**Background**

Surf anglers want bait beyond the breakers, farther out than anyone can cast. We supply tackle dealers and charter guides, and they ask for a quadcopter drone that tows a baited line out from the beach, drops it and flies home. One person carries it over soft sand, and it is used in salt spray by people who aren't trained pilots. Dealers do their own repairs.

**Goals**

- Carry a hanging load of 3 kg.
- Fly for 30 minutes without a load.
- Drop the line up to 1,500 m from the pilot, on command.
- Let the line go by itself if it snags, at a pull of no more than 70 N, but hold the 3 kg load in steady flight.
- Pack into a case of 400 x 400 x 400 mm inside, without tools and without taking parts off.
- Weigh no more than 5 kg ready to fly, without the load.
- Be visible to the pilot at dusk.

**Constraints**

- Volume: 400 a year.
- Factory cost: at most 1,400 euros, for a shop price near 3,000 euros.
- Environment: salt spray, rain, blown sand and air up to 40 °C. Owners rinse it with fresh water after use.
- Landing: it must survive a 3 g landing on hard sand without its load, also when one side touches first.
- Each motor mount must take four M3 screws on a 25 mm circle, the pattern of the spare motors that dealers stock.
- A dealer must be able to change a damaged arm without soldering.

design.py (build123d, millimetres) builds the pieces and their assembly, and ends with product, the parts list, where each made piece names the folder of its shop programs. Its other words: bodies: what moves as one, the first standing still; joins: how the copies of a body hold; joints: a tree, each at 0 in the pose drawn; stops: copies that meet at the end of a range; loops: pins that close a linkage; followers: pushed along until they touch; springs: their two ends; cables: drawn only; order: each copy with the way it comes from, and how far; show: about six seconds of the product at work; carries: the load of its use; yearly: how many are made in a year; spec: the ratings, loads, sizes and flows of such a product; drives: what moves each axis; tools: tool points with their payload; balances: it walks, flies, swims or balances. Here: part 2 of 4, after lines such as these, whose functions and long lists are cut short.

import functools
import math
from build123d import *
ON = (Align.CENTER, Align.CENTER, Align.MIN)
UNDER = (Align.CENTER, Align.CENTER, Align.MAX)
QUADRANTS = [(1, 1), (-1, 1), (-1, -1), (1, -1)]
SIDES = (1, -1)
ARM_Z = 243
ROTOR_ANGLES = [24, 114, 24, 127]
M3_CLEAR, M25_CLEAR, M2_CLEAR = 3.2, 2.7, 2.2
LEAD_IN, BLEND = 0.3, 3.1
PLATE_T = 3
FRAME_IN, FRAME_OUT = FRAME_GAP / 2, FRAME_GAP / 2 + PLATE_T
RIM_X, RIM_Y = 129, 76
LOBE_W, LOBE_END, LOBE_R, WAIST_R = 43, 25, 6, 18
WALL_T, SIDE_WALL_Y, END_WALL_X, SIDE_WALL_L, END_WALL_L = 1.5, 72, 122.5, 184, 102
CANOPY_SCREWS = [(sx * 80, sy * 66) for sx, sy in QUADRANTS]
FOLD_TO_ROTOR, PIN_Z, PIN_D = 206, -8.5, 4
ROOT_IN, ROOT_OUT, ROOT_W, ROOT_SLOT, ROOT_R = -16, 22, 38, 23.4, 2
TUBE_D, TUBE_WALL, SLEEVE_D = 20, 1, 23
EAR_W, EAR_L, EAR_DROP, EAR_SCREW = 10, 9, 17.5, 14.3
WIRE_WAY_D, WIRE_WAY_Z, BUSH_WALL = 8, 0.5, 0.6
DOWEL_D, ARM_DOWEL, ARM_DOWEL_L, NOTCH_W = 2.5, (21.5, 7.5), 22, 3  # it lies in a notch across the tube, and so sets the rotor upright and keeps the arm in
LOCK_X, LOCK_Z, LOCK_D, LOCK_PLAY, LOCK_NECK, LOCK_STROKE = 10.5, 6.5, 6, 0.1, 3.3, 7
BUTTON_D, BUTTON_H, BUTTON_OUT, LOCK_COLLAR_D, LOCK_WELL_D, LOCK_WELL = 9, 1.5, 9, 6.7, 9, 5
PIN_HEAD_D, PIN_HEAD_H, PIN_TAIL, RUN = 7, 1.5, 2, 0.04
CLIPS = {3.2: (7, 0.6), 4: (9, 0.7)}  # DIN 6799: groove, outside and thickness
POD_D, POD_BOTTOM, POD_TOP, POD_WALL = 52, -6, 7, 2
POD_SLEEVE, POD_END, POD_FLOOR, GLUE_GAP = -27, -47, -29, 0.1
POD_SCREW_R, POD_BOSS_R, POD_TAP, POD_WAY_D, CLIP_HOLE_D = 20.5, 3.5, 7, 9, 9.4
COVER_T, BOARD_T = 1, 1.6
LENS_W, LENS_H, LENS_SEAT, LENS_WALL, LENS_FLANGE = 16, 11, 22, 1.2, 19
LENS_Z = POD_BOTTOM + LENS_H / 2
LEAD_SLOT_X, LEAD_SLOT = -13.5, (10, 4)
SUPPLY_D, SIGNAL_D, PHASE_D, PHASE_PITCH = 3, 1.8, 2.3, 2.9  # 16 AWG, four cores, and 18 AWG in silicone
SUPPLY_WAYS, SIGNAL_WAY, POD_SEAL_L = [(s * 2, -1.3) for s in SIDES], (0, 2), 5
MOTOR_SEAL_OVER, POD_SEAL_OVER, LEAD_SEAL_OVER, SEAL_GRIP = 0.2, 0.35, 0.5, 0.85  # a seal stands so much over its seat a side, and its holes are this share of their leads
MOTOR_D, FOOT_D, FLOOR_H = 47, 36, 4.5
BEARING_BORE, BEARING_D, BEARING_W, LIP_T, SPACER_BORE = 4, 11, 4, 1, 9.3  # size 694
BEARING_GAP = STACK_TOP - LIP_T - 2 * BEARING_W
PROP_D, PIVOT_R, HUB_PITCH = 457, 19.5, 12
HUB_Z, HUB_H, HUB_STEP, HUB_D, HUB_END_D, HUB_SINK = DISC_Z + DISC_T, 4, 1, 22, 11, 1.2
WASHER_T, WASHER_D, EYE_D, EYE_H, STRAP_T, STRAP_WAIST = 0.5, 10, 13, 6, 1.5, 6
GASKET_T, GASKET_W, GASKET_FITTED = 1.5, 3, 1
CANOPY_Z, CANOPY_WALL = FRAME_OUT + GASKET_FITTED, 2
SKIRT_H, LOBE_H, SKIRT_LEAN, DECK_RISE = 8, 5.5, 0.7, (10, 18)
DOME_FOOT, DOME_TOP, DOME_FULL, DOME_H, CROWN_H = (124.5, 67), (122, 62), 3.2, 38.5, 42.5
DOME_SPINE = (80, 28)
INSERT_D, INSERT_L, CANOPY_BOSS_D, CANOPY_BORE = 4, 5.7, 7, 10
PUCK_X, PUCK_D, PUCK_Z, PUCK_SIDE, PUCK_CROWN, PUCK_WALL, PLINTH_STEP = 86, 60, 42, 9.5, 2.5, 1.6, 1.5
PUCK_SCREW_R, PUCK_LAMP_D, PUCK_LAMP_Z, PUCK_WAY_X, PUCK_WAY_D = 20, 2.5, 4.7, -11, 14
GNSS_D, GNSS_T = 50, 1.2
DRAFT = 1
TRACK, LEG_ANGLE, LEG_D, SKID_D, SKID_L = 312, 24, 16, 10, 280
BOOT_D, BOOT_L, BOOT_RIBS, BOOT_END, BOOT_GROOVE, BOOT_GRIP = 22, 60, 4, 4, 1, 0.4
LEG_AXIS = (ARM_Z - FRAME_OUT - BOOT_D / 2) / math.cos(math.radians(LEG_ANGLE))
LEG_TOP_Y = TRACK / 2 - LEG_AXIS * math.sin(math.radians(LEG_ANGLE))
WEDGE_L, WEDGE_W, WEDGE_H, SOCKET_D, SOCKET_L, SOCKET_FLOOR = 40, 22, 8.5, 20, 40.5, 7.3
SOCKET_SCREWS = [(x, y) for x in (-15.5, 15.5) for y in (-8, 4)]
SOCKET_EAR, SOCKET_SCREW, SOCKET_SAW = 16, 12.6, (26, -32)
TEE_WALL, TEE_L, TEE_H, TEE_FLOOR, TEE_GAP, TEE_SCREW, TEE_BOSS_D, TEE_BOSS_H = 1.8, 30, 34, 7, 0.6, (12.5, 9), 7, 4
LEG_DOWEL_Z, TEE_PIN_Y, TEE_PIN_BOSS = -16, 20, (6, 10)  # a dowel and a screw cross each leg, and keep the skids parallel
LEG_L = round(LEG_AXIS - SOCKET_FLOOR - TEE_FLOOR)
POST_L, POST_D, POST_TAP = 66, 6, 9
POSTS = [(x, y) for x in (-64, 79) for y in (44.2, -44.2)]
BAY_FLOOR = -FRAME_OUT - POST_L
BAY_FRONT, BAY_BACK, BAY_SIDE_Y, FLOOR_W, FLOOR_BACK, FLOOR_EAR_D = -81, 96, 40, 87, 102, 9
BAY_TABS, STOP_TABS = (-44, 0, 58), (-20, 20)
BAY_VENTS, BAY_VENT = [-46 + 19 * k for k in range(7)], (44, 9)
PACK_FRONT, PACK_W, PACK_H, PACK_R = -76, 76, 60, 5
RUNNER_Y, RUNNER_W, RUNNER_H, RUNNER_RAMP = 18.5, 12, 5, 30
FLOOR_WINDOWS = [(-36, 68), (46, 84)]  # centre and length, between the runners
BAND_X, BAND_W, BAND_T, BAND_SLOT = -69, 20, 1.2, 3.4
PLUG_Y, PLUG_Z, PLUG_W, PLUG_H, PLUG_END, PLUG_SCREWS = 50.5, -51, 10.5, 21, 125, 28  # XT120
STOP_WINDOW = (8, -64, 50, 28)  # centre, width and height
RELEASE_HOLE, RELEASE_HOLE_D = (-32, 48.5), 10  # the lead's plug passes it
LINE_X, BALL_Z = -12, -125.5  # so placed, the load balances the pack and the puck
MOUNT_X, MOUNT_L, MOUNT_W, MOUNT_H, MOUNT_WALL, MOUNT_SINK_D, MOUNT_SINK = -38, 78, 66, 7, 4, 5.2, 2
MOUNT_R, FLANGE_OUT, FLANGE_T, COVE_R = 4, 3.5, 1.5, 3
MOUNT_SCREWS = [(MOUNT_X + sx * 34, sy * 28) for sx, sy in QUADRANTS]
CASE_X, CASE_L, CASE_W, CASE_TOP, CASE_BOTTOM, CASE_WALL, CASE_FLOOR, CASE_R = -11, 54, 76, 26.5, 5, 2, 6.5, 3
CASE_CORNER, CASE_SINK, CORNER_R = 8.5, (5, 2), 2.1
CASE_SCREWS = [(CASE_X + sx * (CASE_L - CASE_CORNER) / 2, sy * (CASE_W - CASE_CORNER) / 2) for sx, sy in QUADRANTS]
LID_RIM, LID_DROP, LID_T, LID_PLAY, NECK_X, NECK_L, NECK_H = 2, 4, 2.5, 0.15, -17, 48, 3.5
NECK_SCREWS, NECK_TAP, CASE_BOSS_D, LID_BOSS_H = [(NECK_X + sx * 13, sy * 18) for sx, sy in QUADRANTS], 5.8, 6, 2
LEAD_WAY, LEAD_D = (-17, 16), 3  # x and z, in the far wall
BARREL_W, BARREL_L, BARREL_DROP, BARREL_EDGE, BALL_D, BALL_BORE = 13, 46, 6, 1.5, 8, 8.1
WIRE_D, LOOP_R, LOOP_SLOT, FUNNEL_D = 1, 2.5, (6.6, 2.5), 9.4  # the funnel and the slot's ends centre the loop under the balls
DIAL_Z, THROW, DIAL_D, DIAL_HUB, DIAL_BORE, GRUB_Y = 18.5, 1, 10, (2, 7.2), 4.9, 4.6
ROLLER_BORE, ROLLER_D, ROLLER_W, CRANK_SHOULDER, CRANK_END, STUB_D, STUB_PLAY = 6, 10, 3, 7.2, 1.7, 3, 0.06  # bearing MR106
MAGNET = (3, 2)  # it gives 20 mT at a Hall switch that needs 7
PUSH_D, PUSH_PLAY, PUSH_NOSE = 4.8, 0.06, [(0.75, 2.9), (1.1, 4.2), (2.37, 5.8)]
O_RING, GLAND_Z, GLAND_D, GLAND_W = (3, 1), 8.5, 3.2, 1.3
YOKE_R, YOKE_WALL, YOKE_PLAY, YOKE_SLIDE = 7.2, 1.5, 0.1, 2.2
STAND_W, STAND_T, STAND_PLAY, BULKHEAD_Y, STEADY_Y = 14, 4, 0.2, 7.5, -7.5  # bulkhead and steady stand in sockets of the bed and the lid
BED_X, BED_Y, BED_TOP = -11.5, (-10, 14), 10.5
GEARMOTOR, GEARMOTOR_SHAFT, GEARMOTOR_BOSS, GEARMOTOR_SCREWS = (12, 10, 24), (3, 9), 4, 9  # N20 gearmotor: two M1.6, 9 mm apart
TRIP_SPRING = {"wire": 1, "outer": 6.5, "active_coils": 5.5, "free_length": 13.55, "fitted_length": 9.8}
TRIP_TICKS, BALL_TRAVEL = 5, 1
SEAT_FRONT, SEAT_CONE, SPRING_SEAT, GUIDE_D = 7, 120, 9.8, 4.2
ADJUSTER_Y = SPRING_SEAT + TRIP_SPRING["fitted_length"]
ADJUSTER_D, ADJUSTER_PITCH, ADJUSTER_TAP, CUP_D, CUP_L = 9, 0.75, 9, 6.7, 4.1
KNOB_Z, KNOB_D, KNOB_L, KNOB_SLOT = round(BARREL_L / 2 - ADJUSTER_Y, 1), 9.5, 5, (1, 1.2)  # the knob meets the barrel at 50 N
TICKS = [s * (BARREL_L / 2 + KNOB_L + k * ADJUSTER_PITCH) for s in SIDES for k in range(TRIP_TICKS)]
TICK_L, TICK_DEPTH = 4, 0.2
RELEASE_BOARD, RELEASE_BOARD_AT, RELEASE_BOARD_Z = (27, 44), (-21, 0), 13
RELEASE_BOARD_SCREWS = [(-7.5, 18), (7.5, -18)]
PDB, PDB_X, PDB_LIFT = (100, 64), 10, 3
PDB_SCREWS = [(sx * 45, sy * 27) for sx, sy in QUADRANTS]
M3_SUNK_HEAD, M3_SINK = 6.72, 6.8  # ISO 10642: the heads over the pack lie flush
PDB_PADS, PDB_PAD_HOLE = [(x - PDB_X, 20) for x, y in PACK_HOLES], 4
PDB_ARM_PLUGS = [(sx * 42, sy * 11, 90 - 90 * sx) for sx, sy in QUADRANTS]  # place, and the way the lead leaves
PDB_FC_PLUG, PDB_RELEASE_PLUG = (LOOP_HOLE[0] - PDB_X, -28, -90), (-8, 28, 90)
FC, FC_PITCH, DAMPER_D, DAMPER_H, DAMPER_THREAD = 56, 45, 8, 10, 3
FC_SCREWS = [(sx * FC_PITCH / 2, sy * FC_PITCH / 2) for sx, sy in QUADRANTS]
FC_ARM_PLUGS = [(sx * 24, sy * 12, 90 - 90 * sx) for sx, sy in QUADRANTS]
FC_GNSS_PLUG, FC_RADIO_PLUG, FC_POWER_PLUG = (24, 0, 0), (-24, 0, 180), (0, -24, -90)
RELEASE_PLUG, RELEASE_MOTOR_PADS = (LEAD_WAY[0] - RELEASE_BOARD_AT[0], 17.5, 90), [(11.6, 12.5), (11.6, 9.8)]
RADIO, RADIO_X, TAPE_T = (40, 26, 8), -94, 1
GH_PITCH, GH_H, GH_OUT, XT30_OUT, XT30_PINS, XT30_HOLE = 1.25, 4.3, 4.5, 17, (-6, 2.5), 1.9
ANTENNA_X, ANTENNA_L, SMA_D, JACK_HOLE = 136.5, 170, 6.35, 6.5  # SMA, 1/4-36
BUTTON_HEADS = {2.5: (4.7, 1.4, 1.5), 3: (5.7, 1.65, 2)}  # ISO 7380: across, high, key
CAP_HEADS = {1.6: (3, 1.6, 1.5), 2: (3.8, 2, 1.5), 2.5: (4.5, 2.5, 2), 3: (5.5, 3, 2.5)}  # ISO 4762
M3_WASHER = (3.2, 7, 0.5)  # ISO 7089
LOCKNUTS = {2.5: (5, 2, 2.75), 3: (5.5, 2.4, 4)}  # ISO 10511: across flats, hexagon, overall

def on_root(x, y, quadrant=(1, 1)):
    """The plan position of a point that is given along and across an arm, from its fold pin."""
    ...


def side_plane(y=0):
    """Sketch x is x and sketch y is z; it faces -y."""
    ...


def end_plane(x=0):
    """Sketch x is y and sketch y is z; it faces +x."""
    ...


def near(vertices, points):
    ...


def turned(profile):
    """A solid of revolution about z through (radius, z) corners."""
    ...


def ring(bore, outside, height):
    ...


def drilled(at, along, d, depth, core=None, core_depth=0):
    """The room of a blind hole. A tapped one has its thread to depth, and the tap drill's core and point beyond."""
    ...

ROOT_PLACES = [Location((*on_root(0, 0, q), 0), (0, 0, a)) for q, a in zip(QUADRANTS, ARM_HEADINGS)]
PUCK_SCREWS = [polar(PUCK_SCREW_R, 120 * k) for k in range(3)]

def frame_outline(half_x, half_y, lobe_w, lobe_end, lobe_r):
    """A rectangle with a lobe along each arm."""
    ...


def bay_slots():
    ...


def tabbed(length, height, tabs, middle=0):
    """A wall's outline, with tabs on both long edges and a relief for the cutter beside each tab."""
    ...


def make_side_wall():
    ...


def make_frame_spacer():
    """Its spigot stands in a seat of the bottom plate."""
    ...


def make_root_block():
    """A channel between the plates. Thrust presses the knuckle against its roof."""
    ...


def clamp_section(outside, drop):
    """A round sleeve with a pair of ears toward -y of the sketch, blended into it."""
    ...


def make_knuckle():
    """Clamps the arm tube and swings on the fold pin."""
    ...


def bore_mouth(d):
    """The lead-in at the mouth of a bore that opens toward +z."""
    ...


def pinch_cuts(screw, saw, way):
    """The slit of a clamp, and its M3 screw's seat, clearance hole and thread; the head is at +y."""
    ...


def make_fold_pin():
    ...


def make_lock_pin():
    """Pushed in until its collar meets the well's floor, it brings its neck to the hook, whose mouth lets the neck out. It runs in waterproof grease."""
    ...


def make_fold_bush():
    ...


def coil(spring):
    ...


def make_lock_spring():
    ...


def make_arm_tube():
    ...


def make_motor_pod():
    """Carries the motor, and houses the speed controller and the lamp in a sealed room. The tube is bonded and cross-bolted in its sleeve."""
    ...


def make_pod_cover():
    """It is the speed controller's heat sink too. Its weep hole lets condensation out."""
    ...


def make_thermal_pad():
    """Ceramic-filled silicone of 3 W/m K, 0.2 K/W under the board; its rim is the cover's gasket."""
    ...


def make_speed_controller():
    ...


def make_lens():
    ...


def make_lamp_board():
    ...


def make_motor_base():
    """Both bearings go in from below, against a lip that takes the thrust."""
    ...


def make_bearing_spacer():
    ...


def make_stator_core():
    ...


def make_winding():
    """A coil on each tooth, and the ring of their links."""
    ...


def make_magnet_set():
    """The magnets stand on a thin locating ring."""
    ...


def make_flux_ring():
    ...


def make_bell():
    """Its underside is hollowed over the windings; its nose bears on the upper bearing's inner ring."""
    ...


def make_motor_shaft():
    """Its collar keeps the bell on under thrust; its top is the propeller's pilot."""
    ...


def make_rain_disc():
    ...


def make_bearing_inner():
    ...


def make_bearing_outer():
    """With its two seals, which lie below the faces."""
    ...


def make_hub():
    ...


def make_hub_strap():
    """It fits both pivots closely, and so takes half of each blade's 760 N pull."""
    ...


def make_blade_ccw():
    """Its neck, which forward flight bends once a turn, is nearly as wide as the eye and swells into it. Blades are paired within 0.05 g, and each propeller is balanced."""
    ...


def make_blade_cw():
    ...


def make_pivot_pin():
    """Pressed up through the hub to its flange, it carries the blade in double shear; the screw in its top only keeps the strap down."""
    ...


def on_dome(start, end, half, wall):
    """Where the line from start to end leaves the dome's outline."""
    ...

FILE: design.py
def canopy_profiles(wall, count=44):
    """For each station round the rim: the rim, the skirt's top, the dome's foot and the dome's top edge."""
    rim = frame_outline(RIM_X, RIM_Y, LOBE_W, LOBE_END, LOBE_R).face().outer_wire()
    first, up, quarter = rim.param_at_point((RIM_X, 0, 0)), Vector(0, 0, 1), []
    way = 1 if rim.tangent_at(first).Y > 0 else -1
    lobe = Vector(*on_root(LOBE_END, 0))
    for k in range(count + 1):
        at = (first + way * k / count / 4) % 1
        edge, inward = rim.position_at(at), up.cross(rim.tangent_at(at) * way)
        spine = Vector(min(edge.X, DOME_SPINE[0]), min(edge.Y, DOME_SPINE[1]))
        foot, top = on_dome(spine, edge, DOME_FOOT, wall), on_dome(spine, edge, DOME_TOP, wall)
        arch = math.exp(-((on_dome(spine, edge, DOME_FOOT, 0) - on_dome(Vector(*DOME_SPINE), lobe, DOME_FOOT, 0)).length / 36) ** 2)
        skirt = SKIRT_H + (LOBE_H - SKIRT_H) * math.exp(-((edge - lobe).length / 42) ** 2)
        quarter.append([edge + inward * wall, edge + inward * (wall + SKIRT_LEAN) + up * (skirt - 0.85 * wall),
                        foot + up * (DECK_RISE[0] + (DECK_RISE[1] - DECK_RISE[0]) * arch - 0.85 * wall), top + up * (DOME_H - wall)])
    return [[Vector(sx * p.X, sy * p.Y, p.Z) for p in profile] for sx, sy in QUADRANTS for profile in quarter[::sx * sy][:-1]]


def canopy_rows(rim, skirt, foot, top, wall):
    """One station's points on each band of the skin: skirt, shoulder, deck, cove, dome wall, top edge and crown."""
    def toward(a, b, length):
        return a + (b - a).normalized() * length

    def blend(a, corner, b):
        return [a, (a + corner * 2 + b) / 4, b]

    def crown(f):
        return Vector(top.X * f, top.Y * f, CROWN_H - wall - (CROWN_H - DOME_H) * f * f)

    run = (foot - skirt).length
    shoulder = blend(toward(skirt, rim, 2 - wall / 2), skirt, toward(skirt, foot, 0.35 * run / (1 + 0.1 * run)))
    cove = blend(toward(foot, skirt, 0.45 * run / (1 + 0.02 * run)), foot, toward(foot, top, 6))
    edge = blend(toward(top, foot, 3.5 - wall), top, crown(0.95 + 0.01 * wall))
    return [[rim, shoulder[0]], shoulder, [shoulder[2], cove[0]], cove, [cove[2], edge[0]], edge, [edge[2], crown(0.55), crown(0.12)]]


@functools.cache
def canopy_skin(wall):
    """The canopy's outside as a solid, or with a wall the room inside it, with the plinth for the puck."""
    stations = [canopy_rows(*profile, wall) for profile in canopy_profiles(wall)]
    knots = list(range(len(stations) + 1))
    bands = [[Wire([Edge.make_spline([s[band][row] for s in stations], periodic=True, parameters=knots)]) for row in range(len(stations[0][band]))] for band in range(len(stations[0]))]
    faces = [Face(bands[0][0]), *(face for rows in bands for face in Shell.make_loft(rows).faces()), Face(bands[-1][-1])]
    r, step = PUCK_D / 2 - wall, PUCK_D / 2 - PUCK_WALL - 0.15
    plinth = [(r + 0.2, PUCK_Z - 8), (r, PUCK_Z), (step, PUCK_Z), (step - 0.1, PUCK_Z + PLINTH_STEP)] if not wall else [(r + 0.2, PUCK_Z - 8), (r, PUCK_Z - wall), (r - 1.5, PUCK_Z + PLINTH_STEP - wall)]
    with BuildPart() as skin:
        add(Solid(Shell(faces)).fix())
        with Locations((PUCK_X, 0)):
            add(turned([(0, plinth[0][1]), *plinth, (0, plinth[-1][1])]))
    return skin.part


def canopy_bosses():
    """They stand on the top plate, and so set the gasket's squeeze."""
    r, hole = CANOPY_BOSS_D / 2, INSERT_D / 2
    boss = turned([(hole, -GASKET_FITTED), (r, -GASKET_FITTED), (r + 0.3, DECK_RISE[1]), (0, DECK_RISE[1]), (0, CANOPY_BORE), (hole, CANOPY_BORE)])
    with BuildPart() as bosses:
        with Locations(*CANOPY_SCREWS):
            add(boss)
        add(Pos(0, 0, -0.7 * CANOPY_WALL) * canopy_skin(0), mode=Mode.INTERSECT)
    return bosses.part


def canopy_holes():
    places = [(x, y, 2.4) for x, y in PUCK_SCREWS] + [(PUCK_WAY_X, 0, PUCK_WAY_D)]
    return [Pos(PUCK_X + x, y, PUCK_Z + PLINTH_STEP) * Cylinder(d / 2, 2 * CANOPY_WALL, align=UNDER, mode=Mode.PRIVATE) for x, y, d in places]


def make_canopy():
    with BuildPart() as canopy:
        add(canopy_skin(0))
        add(canopy_skin(CANOPY_WALL), mode=Mode.SUBTRACT)
        add(canopy_bosses())
        add(canopy_holes(), mode=Mode.SUBTRACT)
    return canopy.part


def make_gasket():
    with BuildPart() as gasket:
        with BuildSketch():
            add(frame_outline(RIM_X, RIM_Y, LOBE_W, LOBE_END, LOBE_R))
            add(frame_outline(RIM_X - GASKET_W, RIM_Y - GASKET_W, LOBE_W - 2 * GASKET_W, LOBE_END - GASKET_W, LOBE_R - GASKET_W), mode=Mode.SUBTRACT)
        extrude(amount=GASKET_T)
    return gasket.part


def puck_skin(wall):
    r, side = PUCK_D / 2 - wall, PUCK_SIDE - wall
    edge = (r - side * math.tan(math.radians(DRAFT)), side)
    radius = (edge[0] ** 2 + PUCK_CROWN ** 2) / (2 * PUCK_CROWN)
    with BuildPart() as skin:
        with BuildSketch(Plane.XZ) as section:
            with BuildLine():
                Polyline((0, side + PUCK_CROWN), (0, 0), (r, 0), edge)
                RadiusArc(edge, (0, side + PUCK_CROWN), -radius)
            make_face()
            fillet(near(section.vertices(), [edge]), 1.5 - wall / 2)
        revolve(axis=Axis.Z)
    return skin.part


def puck_bosses():
    """They clamp the receiver's board on the plinth."""
    foot, top = PLINTH_STEP + GNSS_T, PUCK_SIDE + 0.3
    boss = turned([(0.9, foot), (2.3, foot), (2.4, top), (0, top), (0, top - 1), (0.9, top - 1)])
    return [Pos(x, y) * boss for x, y in PUCK_SCREWS]


def puck_as_moulded():
    with BuildPart() as puck:
        add(puck_skin(0))
        add(puck_skin(PUCK_WALL), mode=Mode.SUBTRACT)
        add(puck_bosses())
    return puck.part


def make_puck():
    with BuildPart() as puck:
        add(puck_as_moulded())
        with BuildSketch(side_plane(2 * PUCK_WALL - PUCK_D / 2)):
            with Locations((0, PUCK_LAMP_Z)):
                Circle(PUCK_LAMP_D / 2)
        extrude(amount=3 * PUCK_WALL, mode=Mode.SUBTRACT)
    return puck.part


def make_receiver():
    """A round board with a 25 mm patch aerial above and its plug below."""
    with BuildPart() as receiver:
        Cylinder(GNSS_D / 2, GNSS_T, align=ON)
        with Locations(*PUCK_SCREWS):
            Hole(2.4 / 2)
        Box(25, 25, GNSS_T + 4, align=ON)
        with Locations((PUCK_WAY_X, 0)):
            Box(4.2, 10.8, 7, align=UNDER)
    return receiver.part


# ---------------------------------------------------------------- landing gear

def make_leg_socket():
    """A wedge under the bottom plate with a slit clamp for the leg. Its origin is where the leg's axis meets the plate."""
    top = Plane.XY.rotated((-LEG_ANGLE, 0, 0))
    with BuildPart() as socket:
        with BuildSketch(Plane.XY.offset(-WEDGE_H)):
            add(clamp_section(SOCKET_D, SOCKET_EAR), rotation=90)
        extrude(amount=WEDGE_H - SOCKET_L)
        with BuildSketch(side_plane()):
            with Locations((SOCKET_D / 2, EAR_L - SOCKET_L)):
                RectangleRounded(SOCKET_EAR, SOCKET_L - EAR_L - WEDGE_H, BLEND, align=Align.MIN)
        extrude(amount=SOCKET_D, both=True, mode=Mode.SUBTRACT)
        with BuildSketch(Plane.XY.offset(-WEDGE_H)):
            RectangleRounded(WEDGE_L, WEDGE_W, 3)
        extrude(amount=2 * WEDGE_H)
        split(bisect_by=top, keep=Keep.BOTTOM)
        with Locations((0, 0, -SOCKET_FLOOR)):
            Cylinder(LEG_D / 2, SOCKET_L, align=UNDER, mode=Mode.SUBTRACT)
        add(Pos(0, 0, -SOCKET_L) * Rot(180) * bore_mouth(LEG_D), mode=Mode.SUBTRACT)
        with BuildSketch(top):
            with Locations(*SOCKET_SCREWS):
                Circle(3 / 2)
        extrude(amount=-2 * WEDGE_H, mode=Mode.SUBTRACT)
        with Locations((0, 0, LEG_DOWEL_Z)):
            Cylinder(DOWEL_D / 2, WEDGE_L, rotation=(90, 0, 0), mode=Mode.SUBTRACT)
        add(pinch_cuts((SOCKET_SCREW, EAR_L / 2 - SOCKET_L), SOCKET_SAW, -90), mode=Mode.SUBTRACT)
    return socket.part


LEG_CROSS_HOLES = [(LEG_L + SOCKET_FLOOR + LEG_DOWEL_Z, DOWEL_D + 0.1), (round(TEE_PIN_Y + LEG_L + SOCKET_FLOOR - LEG_AXIS, 1), M25_CLEAR)]


def make_leg():
    with BuildPart() as leg:
        Cylinder(LEG_D / 2, LEG_L, align=ON)
        Hole(LEG_D / 2 - TUBE_WALL)
        for z, d in LEG_CROSS_HOLES:
            with Locations((0, 0, z)):
                Cylinder(d / 2, 2 * LEG_D, rotation=(90, 0, 0), mode=Mode.SUBTRACT)
    return leg.part


def make_skid():
    with BuildPart() as skid:
        Cylinder(SKID_D / 2, SKID_L - 2 * BOOT_END)
        Hole(SKID_D / 2 - TUBE_WALL)
    return skid.part


def tee_pipes(wall):
    """The two tubes' seats, or with a wall the tee round them. The skid lies along x and the leg along y."""
    past = 0 if wall else 1
    with BuildPart() as pipes:
        Cylinder(SKID_D / 2 + (wall or GLUE_GAP / 2), TEE_L + 2 * past, rotation=(0, 90, 0))
        with BuildSketch(side_plane(TEE_FLOOR - 2 * wall)):
            Circle(LEG_D / 2 + wall)
        extrude(amount=TEE_FLOOR - 2 * wall - TEE_H - past)
    return pipes.part


def make_tee_half():
    """Two alike clamp the leg, and the skid is bonded between them; they stand apart, so that the screws can squeeze."""
    screws = [(s * TEE_SCREW[0], TEE_SCREW[1]) for s in SIDES]
    with BuildPart() as half:
        add(tee_pipes(TEE_WALL))
        with BuildSketch():
            with Locations((0, TEE_SCREW[1])):
                SlotCenterToCenter(2 * TEE_SCREW[0], TEE_BOSS_D)
        extrude(amount=TEE_BOSS_H, taper=DRAFT)
        with Locations((0, TEE_PIN_Y)):
            Cylinder(TEE_PIN_BOSS[0] / 2, TEE_PIN_BOSS[1], align=ON)
        split(bisect_by=Plane.XY.offset(TEE_GAP / 2))
        add(tee_pipes(0), mode=Mode.SUBTRACT)
        with Locations(*screws, (0, TEE_PIN_Y)):
            Hole(M25_CLEAR / 2)
    return half.part


def make_skid_sleeve():
    """A ribbed boot, shut at its outer end, that is stretched over the skid."""
    r, rib = BOOT_D / 2, BOOT_L / BOOT_RIBS
    grooves = [p for k in range(1, BOOT_RIBS) for p in ((r, k * rib - 1.8), (r - BOOT_GROOVE, k * rib), (r, k * rib + 1.8))]
    bore = (SKID_D - BOOT_GRIP) / 2
    with BuildPart() as boot:
        with BuildSketch(Plane.XZ) as section:
            Polygon((bore, 0), (r, 0), *grooves, (r, BOOT_L), (0, BOOT_L), (0, BOOT_L - BOOT_END), (bore, BOOT_L - BOOT_END), align=None)
            fillet(near(section.vertices(), [(r, 0), (r, BOOT_L)]), 4)
            fillet(near(section.vertices(), grooves), 1.5)
        revolve(axis=Axis.Z)
    return boot.part


# ---------------------------------------------------------------- battery bay

def make_bay_post():
    with BuildPart() as post:
        Cylinder(POST_D / 2, POST_L, align=ON)
        chamfer(post.edges().filter_by(GeomType.CIRCLE), LEAD_IN)
        add([drilled((0, 0, z), (0, 0, s), 3, POST_TAP, 2.5, POST_TAP + 2) for z, s in ((0, 1), (POST_L, -1))], mode=Mode.SUBTRACT)
    return post.part


def make_bay_floor():
    with BuildPart() as floor:
        with BuildSketch() as plan:
            with Locations(((BAY_FRONT + FLOOR_BACK) / 2, 0)):
                RectangleRounded(FLOOR_BACK - BAY_FRONT, FLOOR_W, 4)
            with Locations(*POSTS):
                Circle(FLOOR_EAR_D / 2)
            fillet([v for v in plan.vertices() if any(abs(math.hypot(v.X - x, v.Y - y) - FLOOR_EAR_D / 2) < 0.01 for x, y in POSTS) and abs(abs(v.Y) - FLOOR_W / 2) < 0.01], 3)
            add(bay_slots(), mode=Mode.SUBTRACT)
            with Locations(*POSTS):
                Circle(M3_CLEAR / 2, mode=Mode.SUBTRACT)
            for x, length in FLOOR_WINDOWS:
                with Locations((x, 0)):
                    RectangleRounded(length, 2 * RUNNER_Y - RUNNER_W - 1, 6, mode=Mode.SUBTRACT)
        extrude(amount=PLATE_T)
        with Locations(*[(x, y, PLATE_T) for x, y in MOUNT_SCREWS]):
            CounterSinkHole(M3_CLEAR / 2, M3_SINK / 2, counter_sink_angle=90)
    return floor.part


def make_bay_side():
    with BuildPart() as side:
        with BuildSketch():
            add(tabbed(BAY_BACK - BAY_FRONT - 0.1, POST_L, BAY_TABS, (BAY_BACK + BAY_FRONT - 0.1) / 2))
            with Locations(*[(x, 0) for x in BAY_VENTS]):
                SlotOverall(*BAY_VENT, rotation=90, mode=Mode.SUBTRACT)
            with Locations((BAND_X + BAND_SLOT / 2, 0)):
                SlotCenterToCenter(BAND_W + 1, BAND_SLOT, rotation=90, mode=Mode.SUBTRACT)
        extrude(amount=WALL_T)
    return side.part


BAY_MIDDLE = BAY_FLOOR + POST_L / 2


def make_end_stop():
    """Stops the pack, lets its lead out, and carries the socket on a wing."""
    with BuildPart() as stop:
        with BuildSketch() as plan:
            add(tabbed(2 * BAY_SIDE_Y + WALL_T, POST_L, STOP_TABS))
            with Locations((PLUG_Y - 3, PLUG_Z - BAY_MIDDLE)):
                RectangleRounded(PLUG_W + 11.5, PLUG_SCREWS + 8, 4)
            fillet([v for v in plan.vertices() if abs(v.X - BAY_SIDE_Y - WALL_T / 2) < 0.01 and abs(v.Y) < POST_L / 2 - 1], 2)
            with Locations((PLUG_Y, PLUG_Z - BAY_MIDDLE)):
                RectangleRounded(PLUG_W + 0.4, PLUG_H + 0.4, 1.7, mode=Mode.SUBTRACT)
                with Locations(*[(0, s * PLUG_SCREWS / 2) for s in SIDES]):
                    Circle(M25_CLEAR / 2, mode=Mode.SUBTRACT)
            with Locations((STOP_WINDOW[0], STOP_WINDOW[1] - BAY_MIDDLE)):
                RectangleRounded(*STOP_WINDOW[2:], 5, mode=Mode.SUBTRACT)
        extrude(amount=PLATE_T)
    return stop.part


def make_pack_runner():
    """Two of them run from the bay's mouth to the end stop; the pack rides up their ramps."""
    length, ramp = BAY_BACK - BAY_FRONT, RUNNER_H / math.tan(math.radians(RUNNER_RAMP))
    with BuildPart() as runner:
        with BuildSketch(side_plane()):
            Polygon((0, 0), (length, 0), (length, RUNNER_H), (ramp, RUNNER_H), align=None)
        extrude(amount=RUNNER_W / 2, both=True)
    return runner.part


def make_pack():
    with BuildPart() as pack:
        Box(BAY_BACK - PACK_FRONT, PACK_W, PACK_H, align=(Align.MIN, Align.CENTER, Align.MIN))
        fillet(pack.edges(), PACK_R)
    return pack.part


def make_pack_strap():
    """A loop through the slots of both sides. Its inner run wraps the pack's corners, so that tightening presses the pack on the end stop."""
    front, width = (Align.MIN, Align.CENTER), 2 * BAY_SIDE_Y + WALL_T
    with BuildSketch() as hollow:
        with Locations((BAY_FRONT, 0)):
            Rectangle(BAND_X - BAY_FRONT, width, align=front)
        with Locations((PACK_FRONT - BAND_T, 0)):
            RectangleRounded(PACK_W, PACK_W + 2 * BAND_T, PACK_R + BAND_T, align=front, mode=Mode.SUBTRACT)
    with BuildPart() as strap:
        with BuildSketch():
            with Locations((BAY_FRONT - BAND_T, 0)):
                RectangleRounded(BAND_X - BAY_FRONT + 2 * BAND_T, width + 2 * BAND_T, BAND_T, align=front)
            add(hollow.sketch, mode=Mode.SUBTRACT)
            with Locations((PACK_FRONT, 0)):
                RectangleRounded(PACK_W, PACK_W, PACK_R, align=front, mode=Mode.SUBTRACT)
        extrude(amount=BAND_W / 2, both=True)
    return strap.part


def keyed(width, height):
    """The outline of an XT connector, with two corners cut off."""
    with BuildSketch() as outline:
        Rectangle(width, height)
        chamfer(outline.vertices().group_by(Axis.Y)[-1], width / 4)
        fillet(outline.vertices().group_by(Axis.Y)[0], width / 7)
    return outline.sketch


def make_pack_socket():
    with BuildPart() as socket:
        with BuildSketch(Plane.XY.offset(-6)):
            add(keyed(PLUG_W, PLUG_H))
        extrude(amount=18)
        with BuildSketch():
            RectangleRounded(PLUG_W, PLUG_SCREWS + 7, 3)
            with Locations(*[(0, s * PLUG_SCREWS / 2) for s in SIDES]):
                Circle(2.5 / 2, mode=Mode.SUBTRACT)
        extrude(amount=4)
        with BuildSketch(Plane.XY.offset(4)):
            add(keyed(PLUG_W - 2, PLUG_H - 2))
        extrude(amount=8, mode=Mode.SUBTRACT)
    return socket.part


def make_pack_plug():
    with BuildPart() as plug:
        extrude(keyed(PLUG_W - 2, PLUG_H - 2), amount=-8)
        extrude(keyed(PLUG_W, PLUG_H - 2), amount=PLUG_END - BAY_BACK - PLATE_T - 12)
    return plug.part


# ---------------------------------------------------------------- line release

MOUNT_TOP = BAY_FLOOR - PLATE_T
LID_TOP = CASE_TOP + LID_T + NECK_H
MOUNT_SINKS = [(LINE_X + x, y) for x, y in NECK_SCREWS]


def make_release_mount():
    """An open frame under the bay floor, which holds no water."""
    with BuildPart() as mount:
        with BuildSketch():
            with Locations((MOUNT_X, 0)):
                RectangleRounded(MOUNT_L + 2 * FLANGE_OUT, MOUNT_W + 2 * FLANGE_OUT, MOUNT_R + FLANGE_OUT)
        extrude(amount=-FLANGE_T)
        with BuildSketch():
            with Locations((MOUNT_X, 0)):
                RectangleRounded(MOUNT_L, MOUNT_W, MOUNT_R)
        extrude(amount=-MOUNT_H)
        fillet(mount.faces().filter_by(Plane.XY).sort_by(Axis.Z)[1].inner_wires()[0].edges(), COVE_R)
        with BuildSketch():
            with Locations((MOUNT_X, 0)):
                RectangleRounded(MOUNT_L - 2 * MOUNT_WALL, 24, 4)
            with Locations((MOUNT_X - 20, 0), (LINE_X + NECK_X, 0)):
                RectangleRounded(15, MOUNT_W - 2 * MOUNT_WALL, 4)
        extrude(amount=-MOUNT_H, mode=Mode.SUBTRACT)
        with Locations(*MOUNT_SCREWS):
            Hole(3 / 2)
        with Locations(*MOUNT_SINKS):
            CounterBoreHole(M25_CLEAR / 2, MOUNT_SINK_D / 2, MOUNT_SINK)
    return mount.part


def case_room(grow):
    """The dry room between the four corner bolts, grown by so much all round."""
    with BuildSketch() as room:
        with Locations((CASE_X, 0)):
            Rectangle(CASE_L - 2 * (CASE_WALL - grow), CASE_W - 2 * (CASE_CORNER - grow))
            Rectangle(CASE_L - 2 * (CASE_CORNER - grow), CASE_W - 2 * (CASE_WALL - grow))
        fillet(room.vertices(), BLEND)
    return room.sketch


def gasket_ring(play):
    with BuildSketch() as band:
        add(case_room(CASE_WALL + play))
        add(case_room(-CASE_WALL - play), mode=Mode.SUBTRACT)
    return band.sketch


def stand_sockets():
    with BuildSketch() as sockets:
        with Locations(*[(0, y + STAND_T / 2) for y in (BULKHEAD_Y, STEADY_Y)]):
            SlotCenterToCenter(STAND_W + STAND_PLAY, STAND_T + STAND_PLAY)
    return sockets.sketch


def make_release_gasket():
    with BuildPart() as gasket:
        extrude(gasket_ring(0), amount=GASKET_T)
    return gasket.part


def make_release_lid():
    """It seats on the body's corners and holds the bulkhead and the steady; its groove sets the gasket's squeeze, and the neck's screws end blind in it."""
    with BuildPart() as lid:
        with BuildSketch(Plane.XY.offset(CASE_TOP - LID_DROP)):
            with Locations((CASE_X, 0)):
                RectangleRounded(CASE_L + 2 * LID_RIM, CASE_W + 2 * LID_RIM, CASE_R + LID_RIM)
        extrude(amount=LID_DROP + LID_T)
        with BuildSketch(Plane.XY.offset(CASE_TOP + LID_T)):
            with Locations((NECK_X, 0)):
                RectangleRounded(NECK_L - 2, NECK_L, 4)
        extrude(amount=NECK_H)
        with BuildSketch(Plane.XY.offset(CASE_TOP)):
            with Locations((CASE_X, 0)):
                RectangleRounded(CASE_L + 2 * LID_PLAY, CASE_W + 2 * LID_PLAY, CASE_R + LID_PLAY)
        extrude(amount=-LID_DROP, mode=Mode.SUBTRACT)
        with BuildSketch(Plane.XY.offset(CASE_TOP)):
            add(gasket_ring(LID_PLAY))
            add(stand_sockets())
        extrude(amount=GASKET_FITTED, mode=Mode.SUBTRACT)
        with Locations(*[(x, y, CASE_TOP) for x, y in NECK_SCREWS]):
            Cylinder(CASE_BOSS_D / 2, LID_BOSS_H, align=UNDER)
        add([drilled((x, y, LID_TOP), (0, 0, -1), 2.5, NECK_TAP, 2.05, NECK_TAP + 0.7) for x, y in NECK_SCREWS], mode=Mode.SUBTRACT)
        with Locations(*CASE_SCREWS):
            Hole(M25_CLEAR / 2)
    return lid.part


CASE_BOARD_SCREWS = [(RELEASE_BOARD_AT[0] + x, RELEASE_BOARD_AT[1] + y) for x, y in RELEASE_BOARD_SCREWS]

def make_release_body():
    """One dry room holds the drive and the board. The balls lie in the wet barrel under it, and only the sealed release pin passes between the two."""
    wall = CASE_X + CASE_L / 2 - CASE_WALL
    bed = [(x, y) for x in (BED_X, wall) for y in BED_Y]
    with BuildPart() as body:
        with BuildSketch(Plane.XY.offset(CASE_BOTTOM)):
            with Locations((CASE_X, 0)):
                RectangleRounded(CASE_L, CASE_W, CASE_R)
        extrude(amount=CASE_TOP - CASE_BOTTOM)
        with Locations((0, 0, CASE_BOTTOM)):
            Box(BARREL_W, BARREL_L, CASE_BOTTOM + BARREL_DROP, align=UNDER)
        chamfer(body.edges().group_by(Axis.Z)[0].filter_by(Axis.Y), BARREL_EDGE)
        fillet(body.edges().filter_by(Axis.Y).group_by(Axis.Z)[2].filter_by_position(Axis.X, -BARREL_W / 2, BARREL_W / 2), COVE_R)
        with BuildSketch(Plane.XY.offset(BED_TOP)):
            add(case_room(0))
        extrude(amount=CASE_TOP - BED_TOP, mode=Mode.SUBTRACT)
        with BuildSketch(Plane.XY.offset(CASE_FLOOR)) as round_bed:
            add(case_room(0))
            with Locations((BED_X, BED_Y[0])):
                Rectangle(CASE_L, BED_Y[1] - BED_Y[0], align=Align.MIN, mode=Mode.SUBTRACT)
            fillet(near(round_bed.vertices(), bed), CORNER_R)
            add(stand_sockets())
        extrude(amount=BED_TOP - CASE_FLOOR, mode=Mode.SUBTRACT)
        with Locations(*[(x, y, CASE_FLOOR) for x, y in CASE_BOARD_SCREWS]):
            Cylinder(CASE_BOSS_D / 2, RELEASE_BOARD_Z - CASE_FLOOR, align=ON)
        add([drilled((x, y, RELEASE_BOARD_Z), (0, 0, -1), 2, 4.2, 1.6, 5) for x, y in CASE_BOARD_SCREWS], mode=Mode.SUBTRACT)
        Cylinder(PUSH_D / 2, BED_TOP, align=ON, mode=Mode.SUBTRACT)
        add(Pos(0, 0, BED_TOP) * bore_mouth(PUSH_D), mode=Mode.SUBTRACT)
        with BuildSketch():
            SlotOverall(*LOOP_SLOT)
        extrude(amount=-BARREL_DROP, mode=Mode.SUBTRACT)
        add(turned([(0, -BARREL_DROP), (FUNNEL_D / 2, -BARREL_DROP), (0, FUNNEL_D / 2 - BARREL_DROP)]), mode=Mode.SUBTRACT)
        with BuildSketch(side_plane()):
            Circle(BALL_BORE / 2)
        extrude(amount=BARREL_L, both=True, mode=Mode.SUBTRACT)
        with Locations(*[Pos(0, s * BARREL_L / 2) * Rot(s * 90) for s in SIDES]):
            Cylinder(ADJUSTER_D / 2, ADJUSTER_TAP, align=ON, mode=Mode.SUBTRACT)
        with BuildSketch(side_plane(CASE_W / 2)):
            with Locations(LEAD_WAY):
                Circle(RELEASE_HOLE_D / 2)
        extrude(amount=CASE_WALL, mode=Mode.SUBTRACT)
        with BuildSketch(end_plane(KNOB_D / 2 + 0.5)):
            for y in TICKS:
                Polygon((y - TICK_DEPTH, CASE_BOTTOM), (y + TICK_DEPTH, CASE_BOTTOM), (y, CASE_BOTTOM + TICK_DEPTH), align=None)
        extrude(amount=TICK_L, mode=Mode.SUBTRACT)
        with Locations(*[Pos(x, y, CASE_BOTTOM) * Rot(180) for x, y in CASE_SCREWS]):
            CounterBoreHole(M25_CLEAR / 2, CASE_SINK[0] / 2, CASE_SINK[1])
    return body.part


def stand():
    """An upright plate from the body's floor into the lid; z runs along the dial's axis, away from the motor."""
    with BuildPart() as plate:
        with Locations((0, CASE_FLOOR - DIAL_Z)):
            Box(STAND_W, CASE_TOP + GASKET_FITTED - CASE_FLOOR, STAND_T, align=(Align.CENTER, Align.MIN, Align.MIN))
    return plate.part


def make_bulkhead():
    """Carries the gearmotor, and centres it by its boss."""
    with BuildPart() as wall:
        add(stand())
        Hole((GEARMOTOR_BOSS + 0.1) / 2)
        with Locations(*[(s * GEARMOTOR_SCREWS / 2, 0, STAND_T) for s in SIDES]):
            CounterBoreHole(1.8 / 2, 3.2 / 2, 1.8)
    return wall.part


def make_dial_steady():
    """The dial's outer bearing, which takes most of the pin's force off the gearmotor's shaft."""
    with BuildPart() as steady:
        add(stand())
        Hole(STUB_D / 2)
    return steady.part


def make_gearmotor():
    width, height, length = GEARMOTOR
    with BuildPart() as case:
        Box(width, height, 9, align=UNDER)
        with BuildSketch():
            Circle(width / 2)
            Rectangle(width, height, mode=Mode.INTERSECT)
        extrude(amount=-length)
        Cylinder(GEARMOTOR_BOSS / 2, 0.7, align=ON)
        Hole(GEARMOTOR_SHAFT[0] / 2 + 0.02, 3)
        with Locations(*[(s * GEARMOTOR_SCREWS / 2, 0) for s in SIDES]):
            Hole(1.6 / 2, 2.5)
    return case.part


def make_gearmotor_shaft():
    d, length = GEARMOTOR_SHAFT
    with BuildPart() as shaft:
        with Locations((0, 0, -2.9)):
            Cylinder(d / 2 - 0.01, length + 2.9, align=ON)
        with Locations((0, d / 2 - 0.5, 1)):
            Box(d, d, length, align=(Align.CENTER, Align.MIN, Align.MIN), mode=Mode.SUBTRACT)
    return shaft.part


STUB_R = (STUB_D - STUB_PLAY) / 2
DIAL_STUB = [(STUB_R - LEAD_IN, -STEADY_Y), (STUB_R, -STEADY_Y - LEAD_IN), (STUB_R, CRANK_END)]


def make_dial():
    """z runs away from the motor, from the middle of the crank. A set screw bears on the shaft's flat; the magnet's pocket faces the Hall switch when the crank is up."""
    with BuildPart() as dial:
        with Locations((0, 0, -DIAL_HUB[1])):
            Cylinder(DIAL_D / 2, DIAL_HUB[1] - DIAL_HUB[0], align=ON)
            chamfer(dial.edges().sort_by(Axis.Z)[0], LEAD_IN)
        with Locations((0, THROW, -DIAL_HUB[0])):
            Cylinder(CRANK_SHOULDER / 2, DIAL_HUB[0] - ROLLER_W / 2, align=ON)
            Cylinder((ROLLER_BORE - RUN) / 2, DIAL_HUB[0] + CRANK_END, align=ON)
        add(turned([(0, -STEADY_Y), *DIAL_STUB, (0, CRANK_END)]))
        with Locations((0, 0, -DIAL_HUB[1])):
            Cylinder(GEARMOTOR_SHAFT[0] / 2, DIAL_BORE, align=ON, mode=Mode.SUBTRACT)
        with Locations((0, 0, -GRUB_Y)):
            Cylinder(2 / 2, DIAL_D, rotation=(-90, 0, 0), align=ON, mode=Mode.SUBTRACT)
        with Locations((MAGNET[1] - DIAL_D / 2, 0, -GRUB_Y)):
            Cylinder((MAGNET[0] + GLUE_GAP) / 2, DIAL_D, rotation=(0, -90, 0), align=ON, mode=Mode.SUBTRACT)
    return dial.part


YOKE_Z, YOKE_H, PUSH_R = DIAL_Z + THROW, ROLLER_D + YOKE_PLAY + 2 * YOKE_WALL, (PUSH_D - PUSH_PLAY) / 2
YOKE_FOOT, YOKE_TOP = YOKE_Z - YOKE_H / 2, YOKE_Z + YOKE_H / 2


def make_release_pin():
    """The crank's roller runs in its yoke. Its nose pushes the wire out from between the balls, and then holds them apart."""
    low, high = GLAND_Z - GLAND_W / 2, GLAND_Z + GLAND_W / 2
    with BuildPart() as pin:
        add(turned([(0, PUSH_NOSE[0][1]), *PUSH_NOSE, (PUSH_R, low), (GLAND_D / 2, low), (GLAND_D / 2, high), (PUSH_R, high), (PUSH_R, YOKE_FOOT), (YOKE_R, YOKE_FOOT), (YOKE_R, YOKE_TOP), (0, YOKE_TOP)]))
        with Locations(*[(0, s * (ROLLER_W + YOKE_H) / 2, YOKE_FOOT - LEAD_IN) for s in SIDES]):
            Box(4 * YOKE_R, YOKE_H, 2 * YOKE_H, align=ON, mode=Mode.SUBTRACT)
        with BuildSketch(side_plane()):
            with Locations((0, YOKE_Z)):
                SlotCenterToCenter(YOKE_SLIDE, ROLLER_D + YOKE_PLAY)
        extrude(amount=ROLLER_W, both=True, mode=Mode.SUBTRACT)
    return pin.part


def make_roller_inner():
    return ring(ROLLER_BORE, 7, ROLLER_W)


def make_roller_outer():
    """With its two shields, which lie below the faces."""
    return turned([(3.6, 0.2), (4.4, 0.2), (4.4, 0), (ROLLER_D / 2, 0), (ROLLER_D / 2, ROLLER_W), (4.4, ROLLER_W), (4.4, ROLLER_W - 0.2), (3.6, ROLLER_W - 0.2)])


SEAT_APEX, GUIDE_END = BALL_D / 2 * (1 + 1 / math.sin(math.radians(SEAT_CONE / 2))), ADJUSTER_Y - BALL_TRAVEL
SEAT_MOUTH = 2 * (SEAT_APEX - SEAT_FRONT) * math.tan(math.radians(SEAT_CONE / 2))
BALL_SEAT = [(0, SEAT_APEX), (SEAT_MOUTH / 2, SEAT_FRONT), (BALL_D / 2 - LEAD_IN, SEAT_FRONT), (BALL_D / 2, SEAT_FRONT + LEAD_IN), (BALL_D / 2, SPRING_SEAT), (GUIDE_D / 2, SPRING_SEAT),
             (GUIDE_D / 2, GUIDE_END - LEAD_IN), (GUIDE_D / 2 - LEAD_IN, GUIDE_END), (0, GUIDE_END)]


def make_ball_seat():
    """The ball rolls in its slippery cone, so that salt and wet change the pull-out little; its stem guides the spring and ends the ball's travel."""
    with BuildPart() as seat:
        add(turned(BALL_SEAT))
    return seat.part


ADJUSTER = [(CUP_D / 2, -CUP_L), (ADJUSTER_D / 2 - 0.5, -CUP_L), (ADJUSTER_D / 2, 0.5 - CUP_L), (ADJUSTER_D / 2, KNOB_Z - 1.5), (ADJUSTER_D / 2 - 0.6, KNOB_Z - 1.5), (ADJUSTER_D / 2 - 0.6, KNOB_Z),
            (KNOB_D / 2, KNOB_Z), (KNOB_D / 2, KNOB_Z + KNOB_L - LEAD_IN), (KNOB_D / 2 - LEAD_IN, KNOB_Z + KNOB_L), (0, KNOB_Z + KNOB_L), (0, 0), (CUP_D / 2, 0)]


def make_adjuster():
    """Its cup holds the spring, and its end is read against the ticks. Both are set alike, which keeps the balls' contact in the slot."""
    with BuildPart() as adjuster:
        add(turned(ADJUSTER))
        with Locations((0, 0, KNOB_Z + KNOB_L)):
            Box(2 * KNOB_D, *KNOB_SLOT, align=UNDER, mode=Mode.SUBTRACT)
    return adjuster.part


def make_trip_spring():
    return coil(TRIP_SPRING)


# ---------------------------------------------------------------- boards, radio and plugs

def bare_board(size, holes, d):
    with BuildPart() as board:
        with BuildSketch():
            RectangleRounded(*size, 3)
            with Locations(*holes):
                Circle(d / 2, mode=Mode.SUBTRACT)
        extrude(amount=BOARD_T)
    return board.part


def make_distribution_board():
    with BuildPart() as board:
        add(bare_board(PDB, PDB_SCREWS, M3_CLEAR))
        with Locations(*PDB_PADS):
            Hole(PDB_PAD_HOLE / 2)
        with Locations(*[Location((x, y), way) for x, y, way in PDB_ARM_PLUGS]):
            with Locations(*[(XT30_PINS[0], s * XT30_PINS[1]) for s in SIDES]):
                Hole(XT30_HOLE / 2)
    return board.part


def make_flight_controller():
    return bare_board((FC, FC), FC_SCREWS, M3_CLEAR)


def make_release_board():
    return bare_board(RELEASE_BOARD, RELEASE_BOARD_SCREWS, M2_CLEAR)


def make_signal_plug(ways):
    """A JST GH socket with its latched plug in it; the lead leaves toward +x."""
    with BuildPart() as plug:
        Box(4, GH_PITCH * ways + 3.25, GH_H, align=ON)
        with Locations((0, 0, 0.6)):
            Box(GH_OUT, GH_PITCH * ways + 1.25, 2.8, align=(Align.MIN, Align.CENTER, Align.MIN))
            Box(GH_OUT - 0.5, 2.5, GH_H - 0.2, align=(Align.MIN, Align.CENTER, Align.MIN))
    return plug.part


def make_arm_plug():
    """An XT30 board socket with its plug in it; the leads leave toward +x."""
    with BuildPart() as plug:
        with BuildSketch(Plane((XT30_PINS[0] - 1, 0, 2.6), x_dir=(0, 0, 1), z_dir=(1, 0, 0))):
            add(keyed(5.2, 10.2))
        extrude(amount=XT30_OUT - XT30_PINS[0] + 1)
        with Locations((2, 0)):
            Box(6, 13, 3, align=ON)
    return plug.part


def make_damper():
    with BuildPart() as damper:
        r = DAMPER_D / 2
        add(turned([(0, 0), (r, 0), (r, 2), (r - 0.8, DAMPER_H / 2), (r, DAMPER_H - 2), (r, DAMPER_H), (0, DAMPER_H)]))
        with Locations((0, 0, 0), (0, 0, DAMPER_H)):
            Cylinder(3 / 2, 2 * DAMPER_THREAD, mode=Mode.SUBTRACT)
    return damper.part


def make_radio():
    with BuildPart() as radio:
        Box(*RADIO, align=ON)
        fillet(radio.edges().filter_by(Axis.Z), 2)
        with Locations((RADIO[0] / 2, -7, RADIO[2] / 2)):
            Cylinder(2.5, 6, rotation=(0, 90, 0))
        with Locations((RADIO[0] / 2, 5, RADIO[2] / 2)):
            Box(5, 7, 3)
    return radio.part


def make_radio_tape():
    with BuildPart() as tape:
        Box(RADIO[0] - 4, RADIO[1] - 4, TAPE_T, align=ON)
    return tape.part


def hexagon(across, height, bore=0):
    with BuildPart() as part:
        with BuildSketch():
            RegularPolygon(across / 2, 6, major_radius=False)
            if bore:
                Circle(bore / 2, mode=Mode.SUBTRACT)
        extrude(amount=height)
    return part.part


def make_antenna_jack():
    with BuildPart() as jack:
        add(Pos(0, 0, -2) * hexagon(8, 2))
        Cylinder(SMA_D / 2, 9, align=ON)
        Cylinder(2, 9, align=UNDER)
    return jack.part


def make_antenna():
    """A sheathed dipole with its elbow bent down; the origin is the elbow's centre."""
    reach = ANTENNA_X - END_WALL_X - WALL_T / 2 - 2.5
    with BuildPart() as antenna:
        add(turned([(0, 6), (4.5, 6), (6, 4), (6, -40), (5.5, -42), (4.2, -124), (3.6, -126), (3.3, 2 - ANTENNA_L), (2, -ANTENNA_L), (0, -ANTENNA_L)]))
        with BuildSketch(Plane.YZ):
            Circle(4.8)
        extrude(amount=-reach)
        with BuildSketch(end_plane(-reach)):
            Circle(SMA_D / 2)
        extrude(amount=6, mode=Mode.SUBTRACT)
    return antenna.part


def make_grommet(hole, bore):
    r = hole / 2
    return turned([(bore / 2, -1), (r + 1, -1), (r + 1, 0), (r, 0), (r, PLATE_T), (r + 1, PLATE_T), (r + 1, PLATE_T + 1), (bore / 2, PLATE_T + 1)])


def make_cable_bush(hole, length):
    """Its flange lies on z = 0, and its barrel points down, 0.2 over its hole."""
    r = hole / 2
    return turned([(r - BUSH_WALL, -length), (r + 0.1, -length), (r + 0.1, 0), (r + 1, 0), (r + 1, BUSH_WALL), (r - BUSH_WALL, BUSH_WALL)])


def make_motor_seal():
    """It is squeezed round the three motor leads where they pass the base and the pod's roof."""
    with BuildPart() as seal:
        with BuildSketch():
            SlotOverall(*[size + 2 * MOTOR_SEAL_OVER for size in LEAD_SLOT], rotation=90)
            with GridLocations(0, PHASE_PITCH, 1, 3):
                Circle(SEAL_GRIP * PHASE_D / 2, mode=Mode.SUBTRACT)
        extrude(amount=POD_WALL + FLOOR_H)
    return seal.part


def make_pod_seal():
    """It grips the arm's three leads in the pod's way; they slide through it when the speed controller is drawn out."""
    with BuildPart() as seal:
        with BuildSketch(Plane.YZ):
            Circle(POD_WAY_D / 2 + POD_SEAL_OVER)
            with Locations(*SUPPLY_WAYS):
                Circle(SEAL_GRIP * SUPPLY_D / 2, mode=Mode.SUBTRACT)
            with Locations(SIGNAL_WAY):
                Circle(SEAL_GRIP * SIGNAL_D / 2, mode=Mode.SUBTRACT)
        extrude(amount=POD_SEAL_L)
    return seal.part


def make_lead_seal():
    """It is slit on one side, so that it goes round a lead that has its plugs on."""
    waist, rim, bore = RELEASE_HOLE_D / 2 + LEAD_SEAL_OVER, RELEASE_HOLE_D / 2 + 1.3, SEAL_GRIP * LEAD_D / 2
    return turned([(bore, -1.5), (rim, -1.5), (rim, 0), (waist, 0), (waist, CASE_WALL), (rim, CASE_WALL), (rim, CASE_WALL + 1.5), (bore, CASE_WALL + 1.5)])


# ---------------------------------------------------------------- standard parts

def key_socket(across, top, depth):
    return Pos(0, 0, top - depth) * hexagon(across, depth)


def make_button_screw(d, length):
    across, high, key = BUTTON_HEADS[d]
    with BuildPart() as screw:
        with BuildSketch(Plane.XZ):
            with BuildLine():
                Polyline((0.22 * across, high), (0, high), (0, -length), (d / 2, -length), (d / 2, 0), (across / 2, 0), (across / 2, 0.25))
                RadiusArc((across / 2, 0.25), (0.22 * across, high), -0.6 * across)
            make_face()
        revolve(axis=Axis.Z)
        add(key_socket(key, high, 1), mode=Mode.SUBTRACT)
    return screw.part


def make_cap_screw(d, length):
    across, high, key = CAP_HEADS[d]
    with BuildPart() as screw:
        Cylinder(across / 2, high, align=ON)
        Cylinder(d / 2, length, align=UNDER)
        add(key_socket(key, high, high / 2), mode=Mode.SUBTRACT)
    return screw.part


def make_sunk_screw(length):
    with BuildPart() as screw:
        add(turned([(0, 0), (M3_SUNK_HEAD / 2, 0), (1.5, 1.5 - M3_SUNK_HEAD / 2), (1.5, -length), (0, -length)]))
        add(key_socket(2, 0, 1.2), mode=Mode.SUBTRACT)
    return screw.part


def make_tapping_screw(length):
    return turned([(0, 1.8), (1.4, 1.8), (2.1, 1), (2.1, 0), (1.1, 0), (1.1, 1.8 - length), (0.2, -length), (0, -length)])


def make_locknut(d):
    across, high, overall = LOCKNUTS[d]
    with BuildPart() as nut:
        add(hexagon(across, high))
        Cylinder(0.47 * across, overall, align=ON)
        Hole(d / 2)
    return nut.part


def make_clip(groove):
    outside, thick = CLIPS[groove]
    with BuildPart() as clip:
        with BuildSketch():
            Circle(outside / 2)
            Circle(groove / 2, mode=Mode.SUBTRACT)
            Rectangle(outside, 0.85 * groove, align=(Align.MIN, Align.CENTER), mode=Mode.SUBTRACT)
        extrude(amount=thick)
    return clip.part


def make_insert():
    with BuildPart() as insert:
        Cylinder(INSERT_D / 2, INSERT_L, align=UNDER)
        Hole(3 / 2)
    return insert.part


def make_rod(d, length, align=ON):
    with BuildPart() as rod:
        Cylinder(d / 2, length, align=align)
    return rod.part


def make_ball():
    with BuildPart() as ball:
        Sphere(BALL_D / 2)
    return ball.part


def make_pin_seal():
    with BuildPart() as seal:
        Torus(sum(O_RING) / 2, O_RING[1] / 2)
    return seal.part


# ---------------------------------------------------------------- places

FRAME = Pos(0, 0, ARM_Z)
FLIP, TO_PLUS_Y, TO_MINUS_Y = Rot(180, 0, 0), Rot(-90, 0, 0), Rot(90, 0, 0)
ROOTS = [FRAME * p for p in ROOT_PLACES]
PODS = [p * Pos(FOLD_TO_ROTOR, 0, 0) for p in ROOTS]
MOTORS = [p * Pos(0, 0, POD_TOP) for p in PODS]
ROTORS = [Location(p.position, (0, 0, a)) for p, a in zip(MOTORS, ROTOR_ANGLES)]
BLADE_PINS = [p * Rot(0, 0, a) * Pos(PIVOT_R, 0, HUB_Z + HUB_H) for p in ROTORS for a in (0, 180)]
BLADES = [p * Pos(0, 0, WASHER_T + EYE_H / 2) for p in BLADE_PINS]
FOLD_PINS = [p * Pos(0, ROOT_W / 2, PIN_Z) * TO_PLUS_Y for p in ROOTS]
LOCKS = [p * Pos(LOCK_X, ROOT_W / 2 + BUTTON_OUT, LOCK_Z) * TO_PLUS_Y for p in ROOTS]
LENSES = [p * Pos(0, 0, LENS_Z) * end_plane(LENS_SEAT).location for p in PODS]
BEARING_LEVELS = (0, BEARING_W + BEARING_GAP)
LEGS = [FRAME * Rot(0, 0, a) * Pos(0, LEG_TOP_Y, -FRAME_OUT) * Rot(LEG_ANGLE, 0, 0) for a in (0, 180)]
TEES = [p * Pos(0, 0, -LEG_AXIS) * TO_MINUS_Y for p in LEGS]
CANOPY = FRAME * Pos(0, 0, CANOPY_Z)
PLINTH = CANOPY * Pos(PUCK_X, 0, PUCK_Z + PLINTH_STEP)
PDB_AT = FRAME * Pos(PDB_X, 0, PDB_LIFT - FRAME_IN)
FC_AT = FRAME * Pos(0, 0, FRAME_OUT + DAMPER_H)
RADIO_AT = FRAME * Pos(RADIO_X, 0, TAPE_T - FRAME_IN)
JACK = FRAME * end_plane(END_WALL_X - WALL_T / 2).location
SOCKET = FRAME * Pos(0, PLUG_Y, PLUG_Z) * end_plane(BAY_BACK + PLATE_T).location
RELEASE = FRAME * Pos(LINE_X, 0, BALL_Z)
DIAL = RELEASE * Pos(0, 0, DIAL_Z) * TO_MINUS_Y
GEARMOTOR_AT = DIAL * Pos(0, 0, -BULKHEAD_Y - STAND_T)
CRANK = DIAL * Pos(0, THROW)
BARRELS = [RELEASE * turn for turn in (TO_PLUS_Y, TO_MINUS_Y)]
LEAD_SEAL = RELEASE * Pos(LEAD_WAY[0], CASE_W / 2 - CASE_WALL, LEAD_WAY[1]) * TO_PLUS_Y
RELEASE_BOARD_PLACE = RELEASE * Pos(*RELEASE_BOARD_AT, RELEASE_BOARD_Z)
SWIVEL = Pos(LINE_X + 70, 0, 2) * Rot(0, 90, 0)


def plug_place(board, plug):
    return board * Pos(plug[0], plug[1], BOARD_T) * Rot(0, 0, plug[2])


ARM_PLUGS = [plug_place(PDB_AT, p) for p in PDB_ARM_PLUGS]
PLUGS_4 = [plug_place(FC_AT, p) for p in FC_ARM_PLUGS]
PLUGS_6 = [plug_place(FC_AT, FC_GNSS_PLUG), plug_place(FC_AT, FC_POWER_PLUG), plug_place(PDB_AT, PDB_FC_PLUG), plug_place(PDB_AT, PDB_RELEASE_PLUG),
           plug_place(RELEASE_BOARD_PLACE, RELEASE_PLUG), plug_place(FC_AT, FC_RADIO_PLUG)]


def make_swivel():
    """The snap swivel at the end of the release wire, which the fishing line is clipped to."""
    with BuildPart() as swivel:
        add(turned([(0, 3), (1.2, 3), (2, 5), (2, 9), (1.2, 11), (0, 11)]))
        for z, length, width in ((2, 4.6, 4.5), (25, 30, 8)):
            with BuildSketch(Plane.YZ):
                with Locations((0, z)):
                    SlotOverall(length, width, rotation=90)
                    SlotOverall(length - 2, width - 2, rotation=90, mode=Mode.SUBTRACT)
            extrude(amount=0.5, both=True)
    return swivel.part


if __name__ == "__main__":
    side_wall, frame_spacer, root_block, knuckle = make_side_wall(), make_frame_spacer(), make_root_block(), make_knuckle()
    fold_pin, lock_pin, fold_bush, lock_spring, arm_tube = make_fold_pin(), make_lock_pin(), make_fold_bush(), make_lock_spring(), make_arm_tube()
    motor_pod, pod_cover, thermal_pad, speed_controller, lens, lamp_board = make_motor_pod(), make_pod_cover(), make_thermal_pad(), make_speed_controller(), make_lens(), make_lamp_board()
    motor_base, bearing_spacer, stator_core, winding, magnet_set = make_motor_base(), make_bearing_spacer(), make_stator_core(), make_winding(), make_magnet_set()
    flux_ring, bell, motor_shaft, rain_disc, bearing_inner, bearing_outer = make_flux_ring(), make_bell(), make_motor_shaft(), make_rain_disc(), make_bearing_inner(), make_bearing_outer()
    hub, hub_strap, blade_ccw, blade_cw, pivot_pin = make_hub(), make_hub_strap(), make_blade_ccw(), make_blade_cw(), make_pivot_pin()
    leg_socket, leg, skid, tee_half, skid_sleeve, bay_post, bay_side = make_leg_socket(), make_leg(), make_skid(), make_tee_half(), make_skid_sleeve(), make_bay_post(), make_bay_side()
    adjuster, trip_spring, ball, damper, arm_plug, plug_4, plug_6 = make_adjuster(), make_trip_spring(), make_ball(), make_damper(), make_arm_plug(), make_signal_plug(4), make_signal_plug(6)
    ball_seat, pack_runner, m3_washer, arm_dowel, leg_dowel = make_ball_seat(), make_pack_runner(), ring(*M3_WASHER), make_rod(DOWEL_D, ARM_DOWEL_L), make_rod(DOWEL_D, SOCKET_D)
    m3x4, m3x6, m3x8, m3x10, m3x12, m3x40 = *(make_button_screw(3, length) for length in (4, 6, 8)), make_sunk_screw(10), make_sunk_screw(12), make_cap_screw(3, 40)
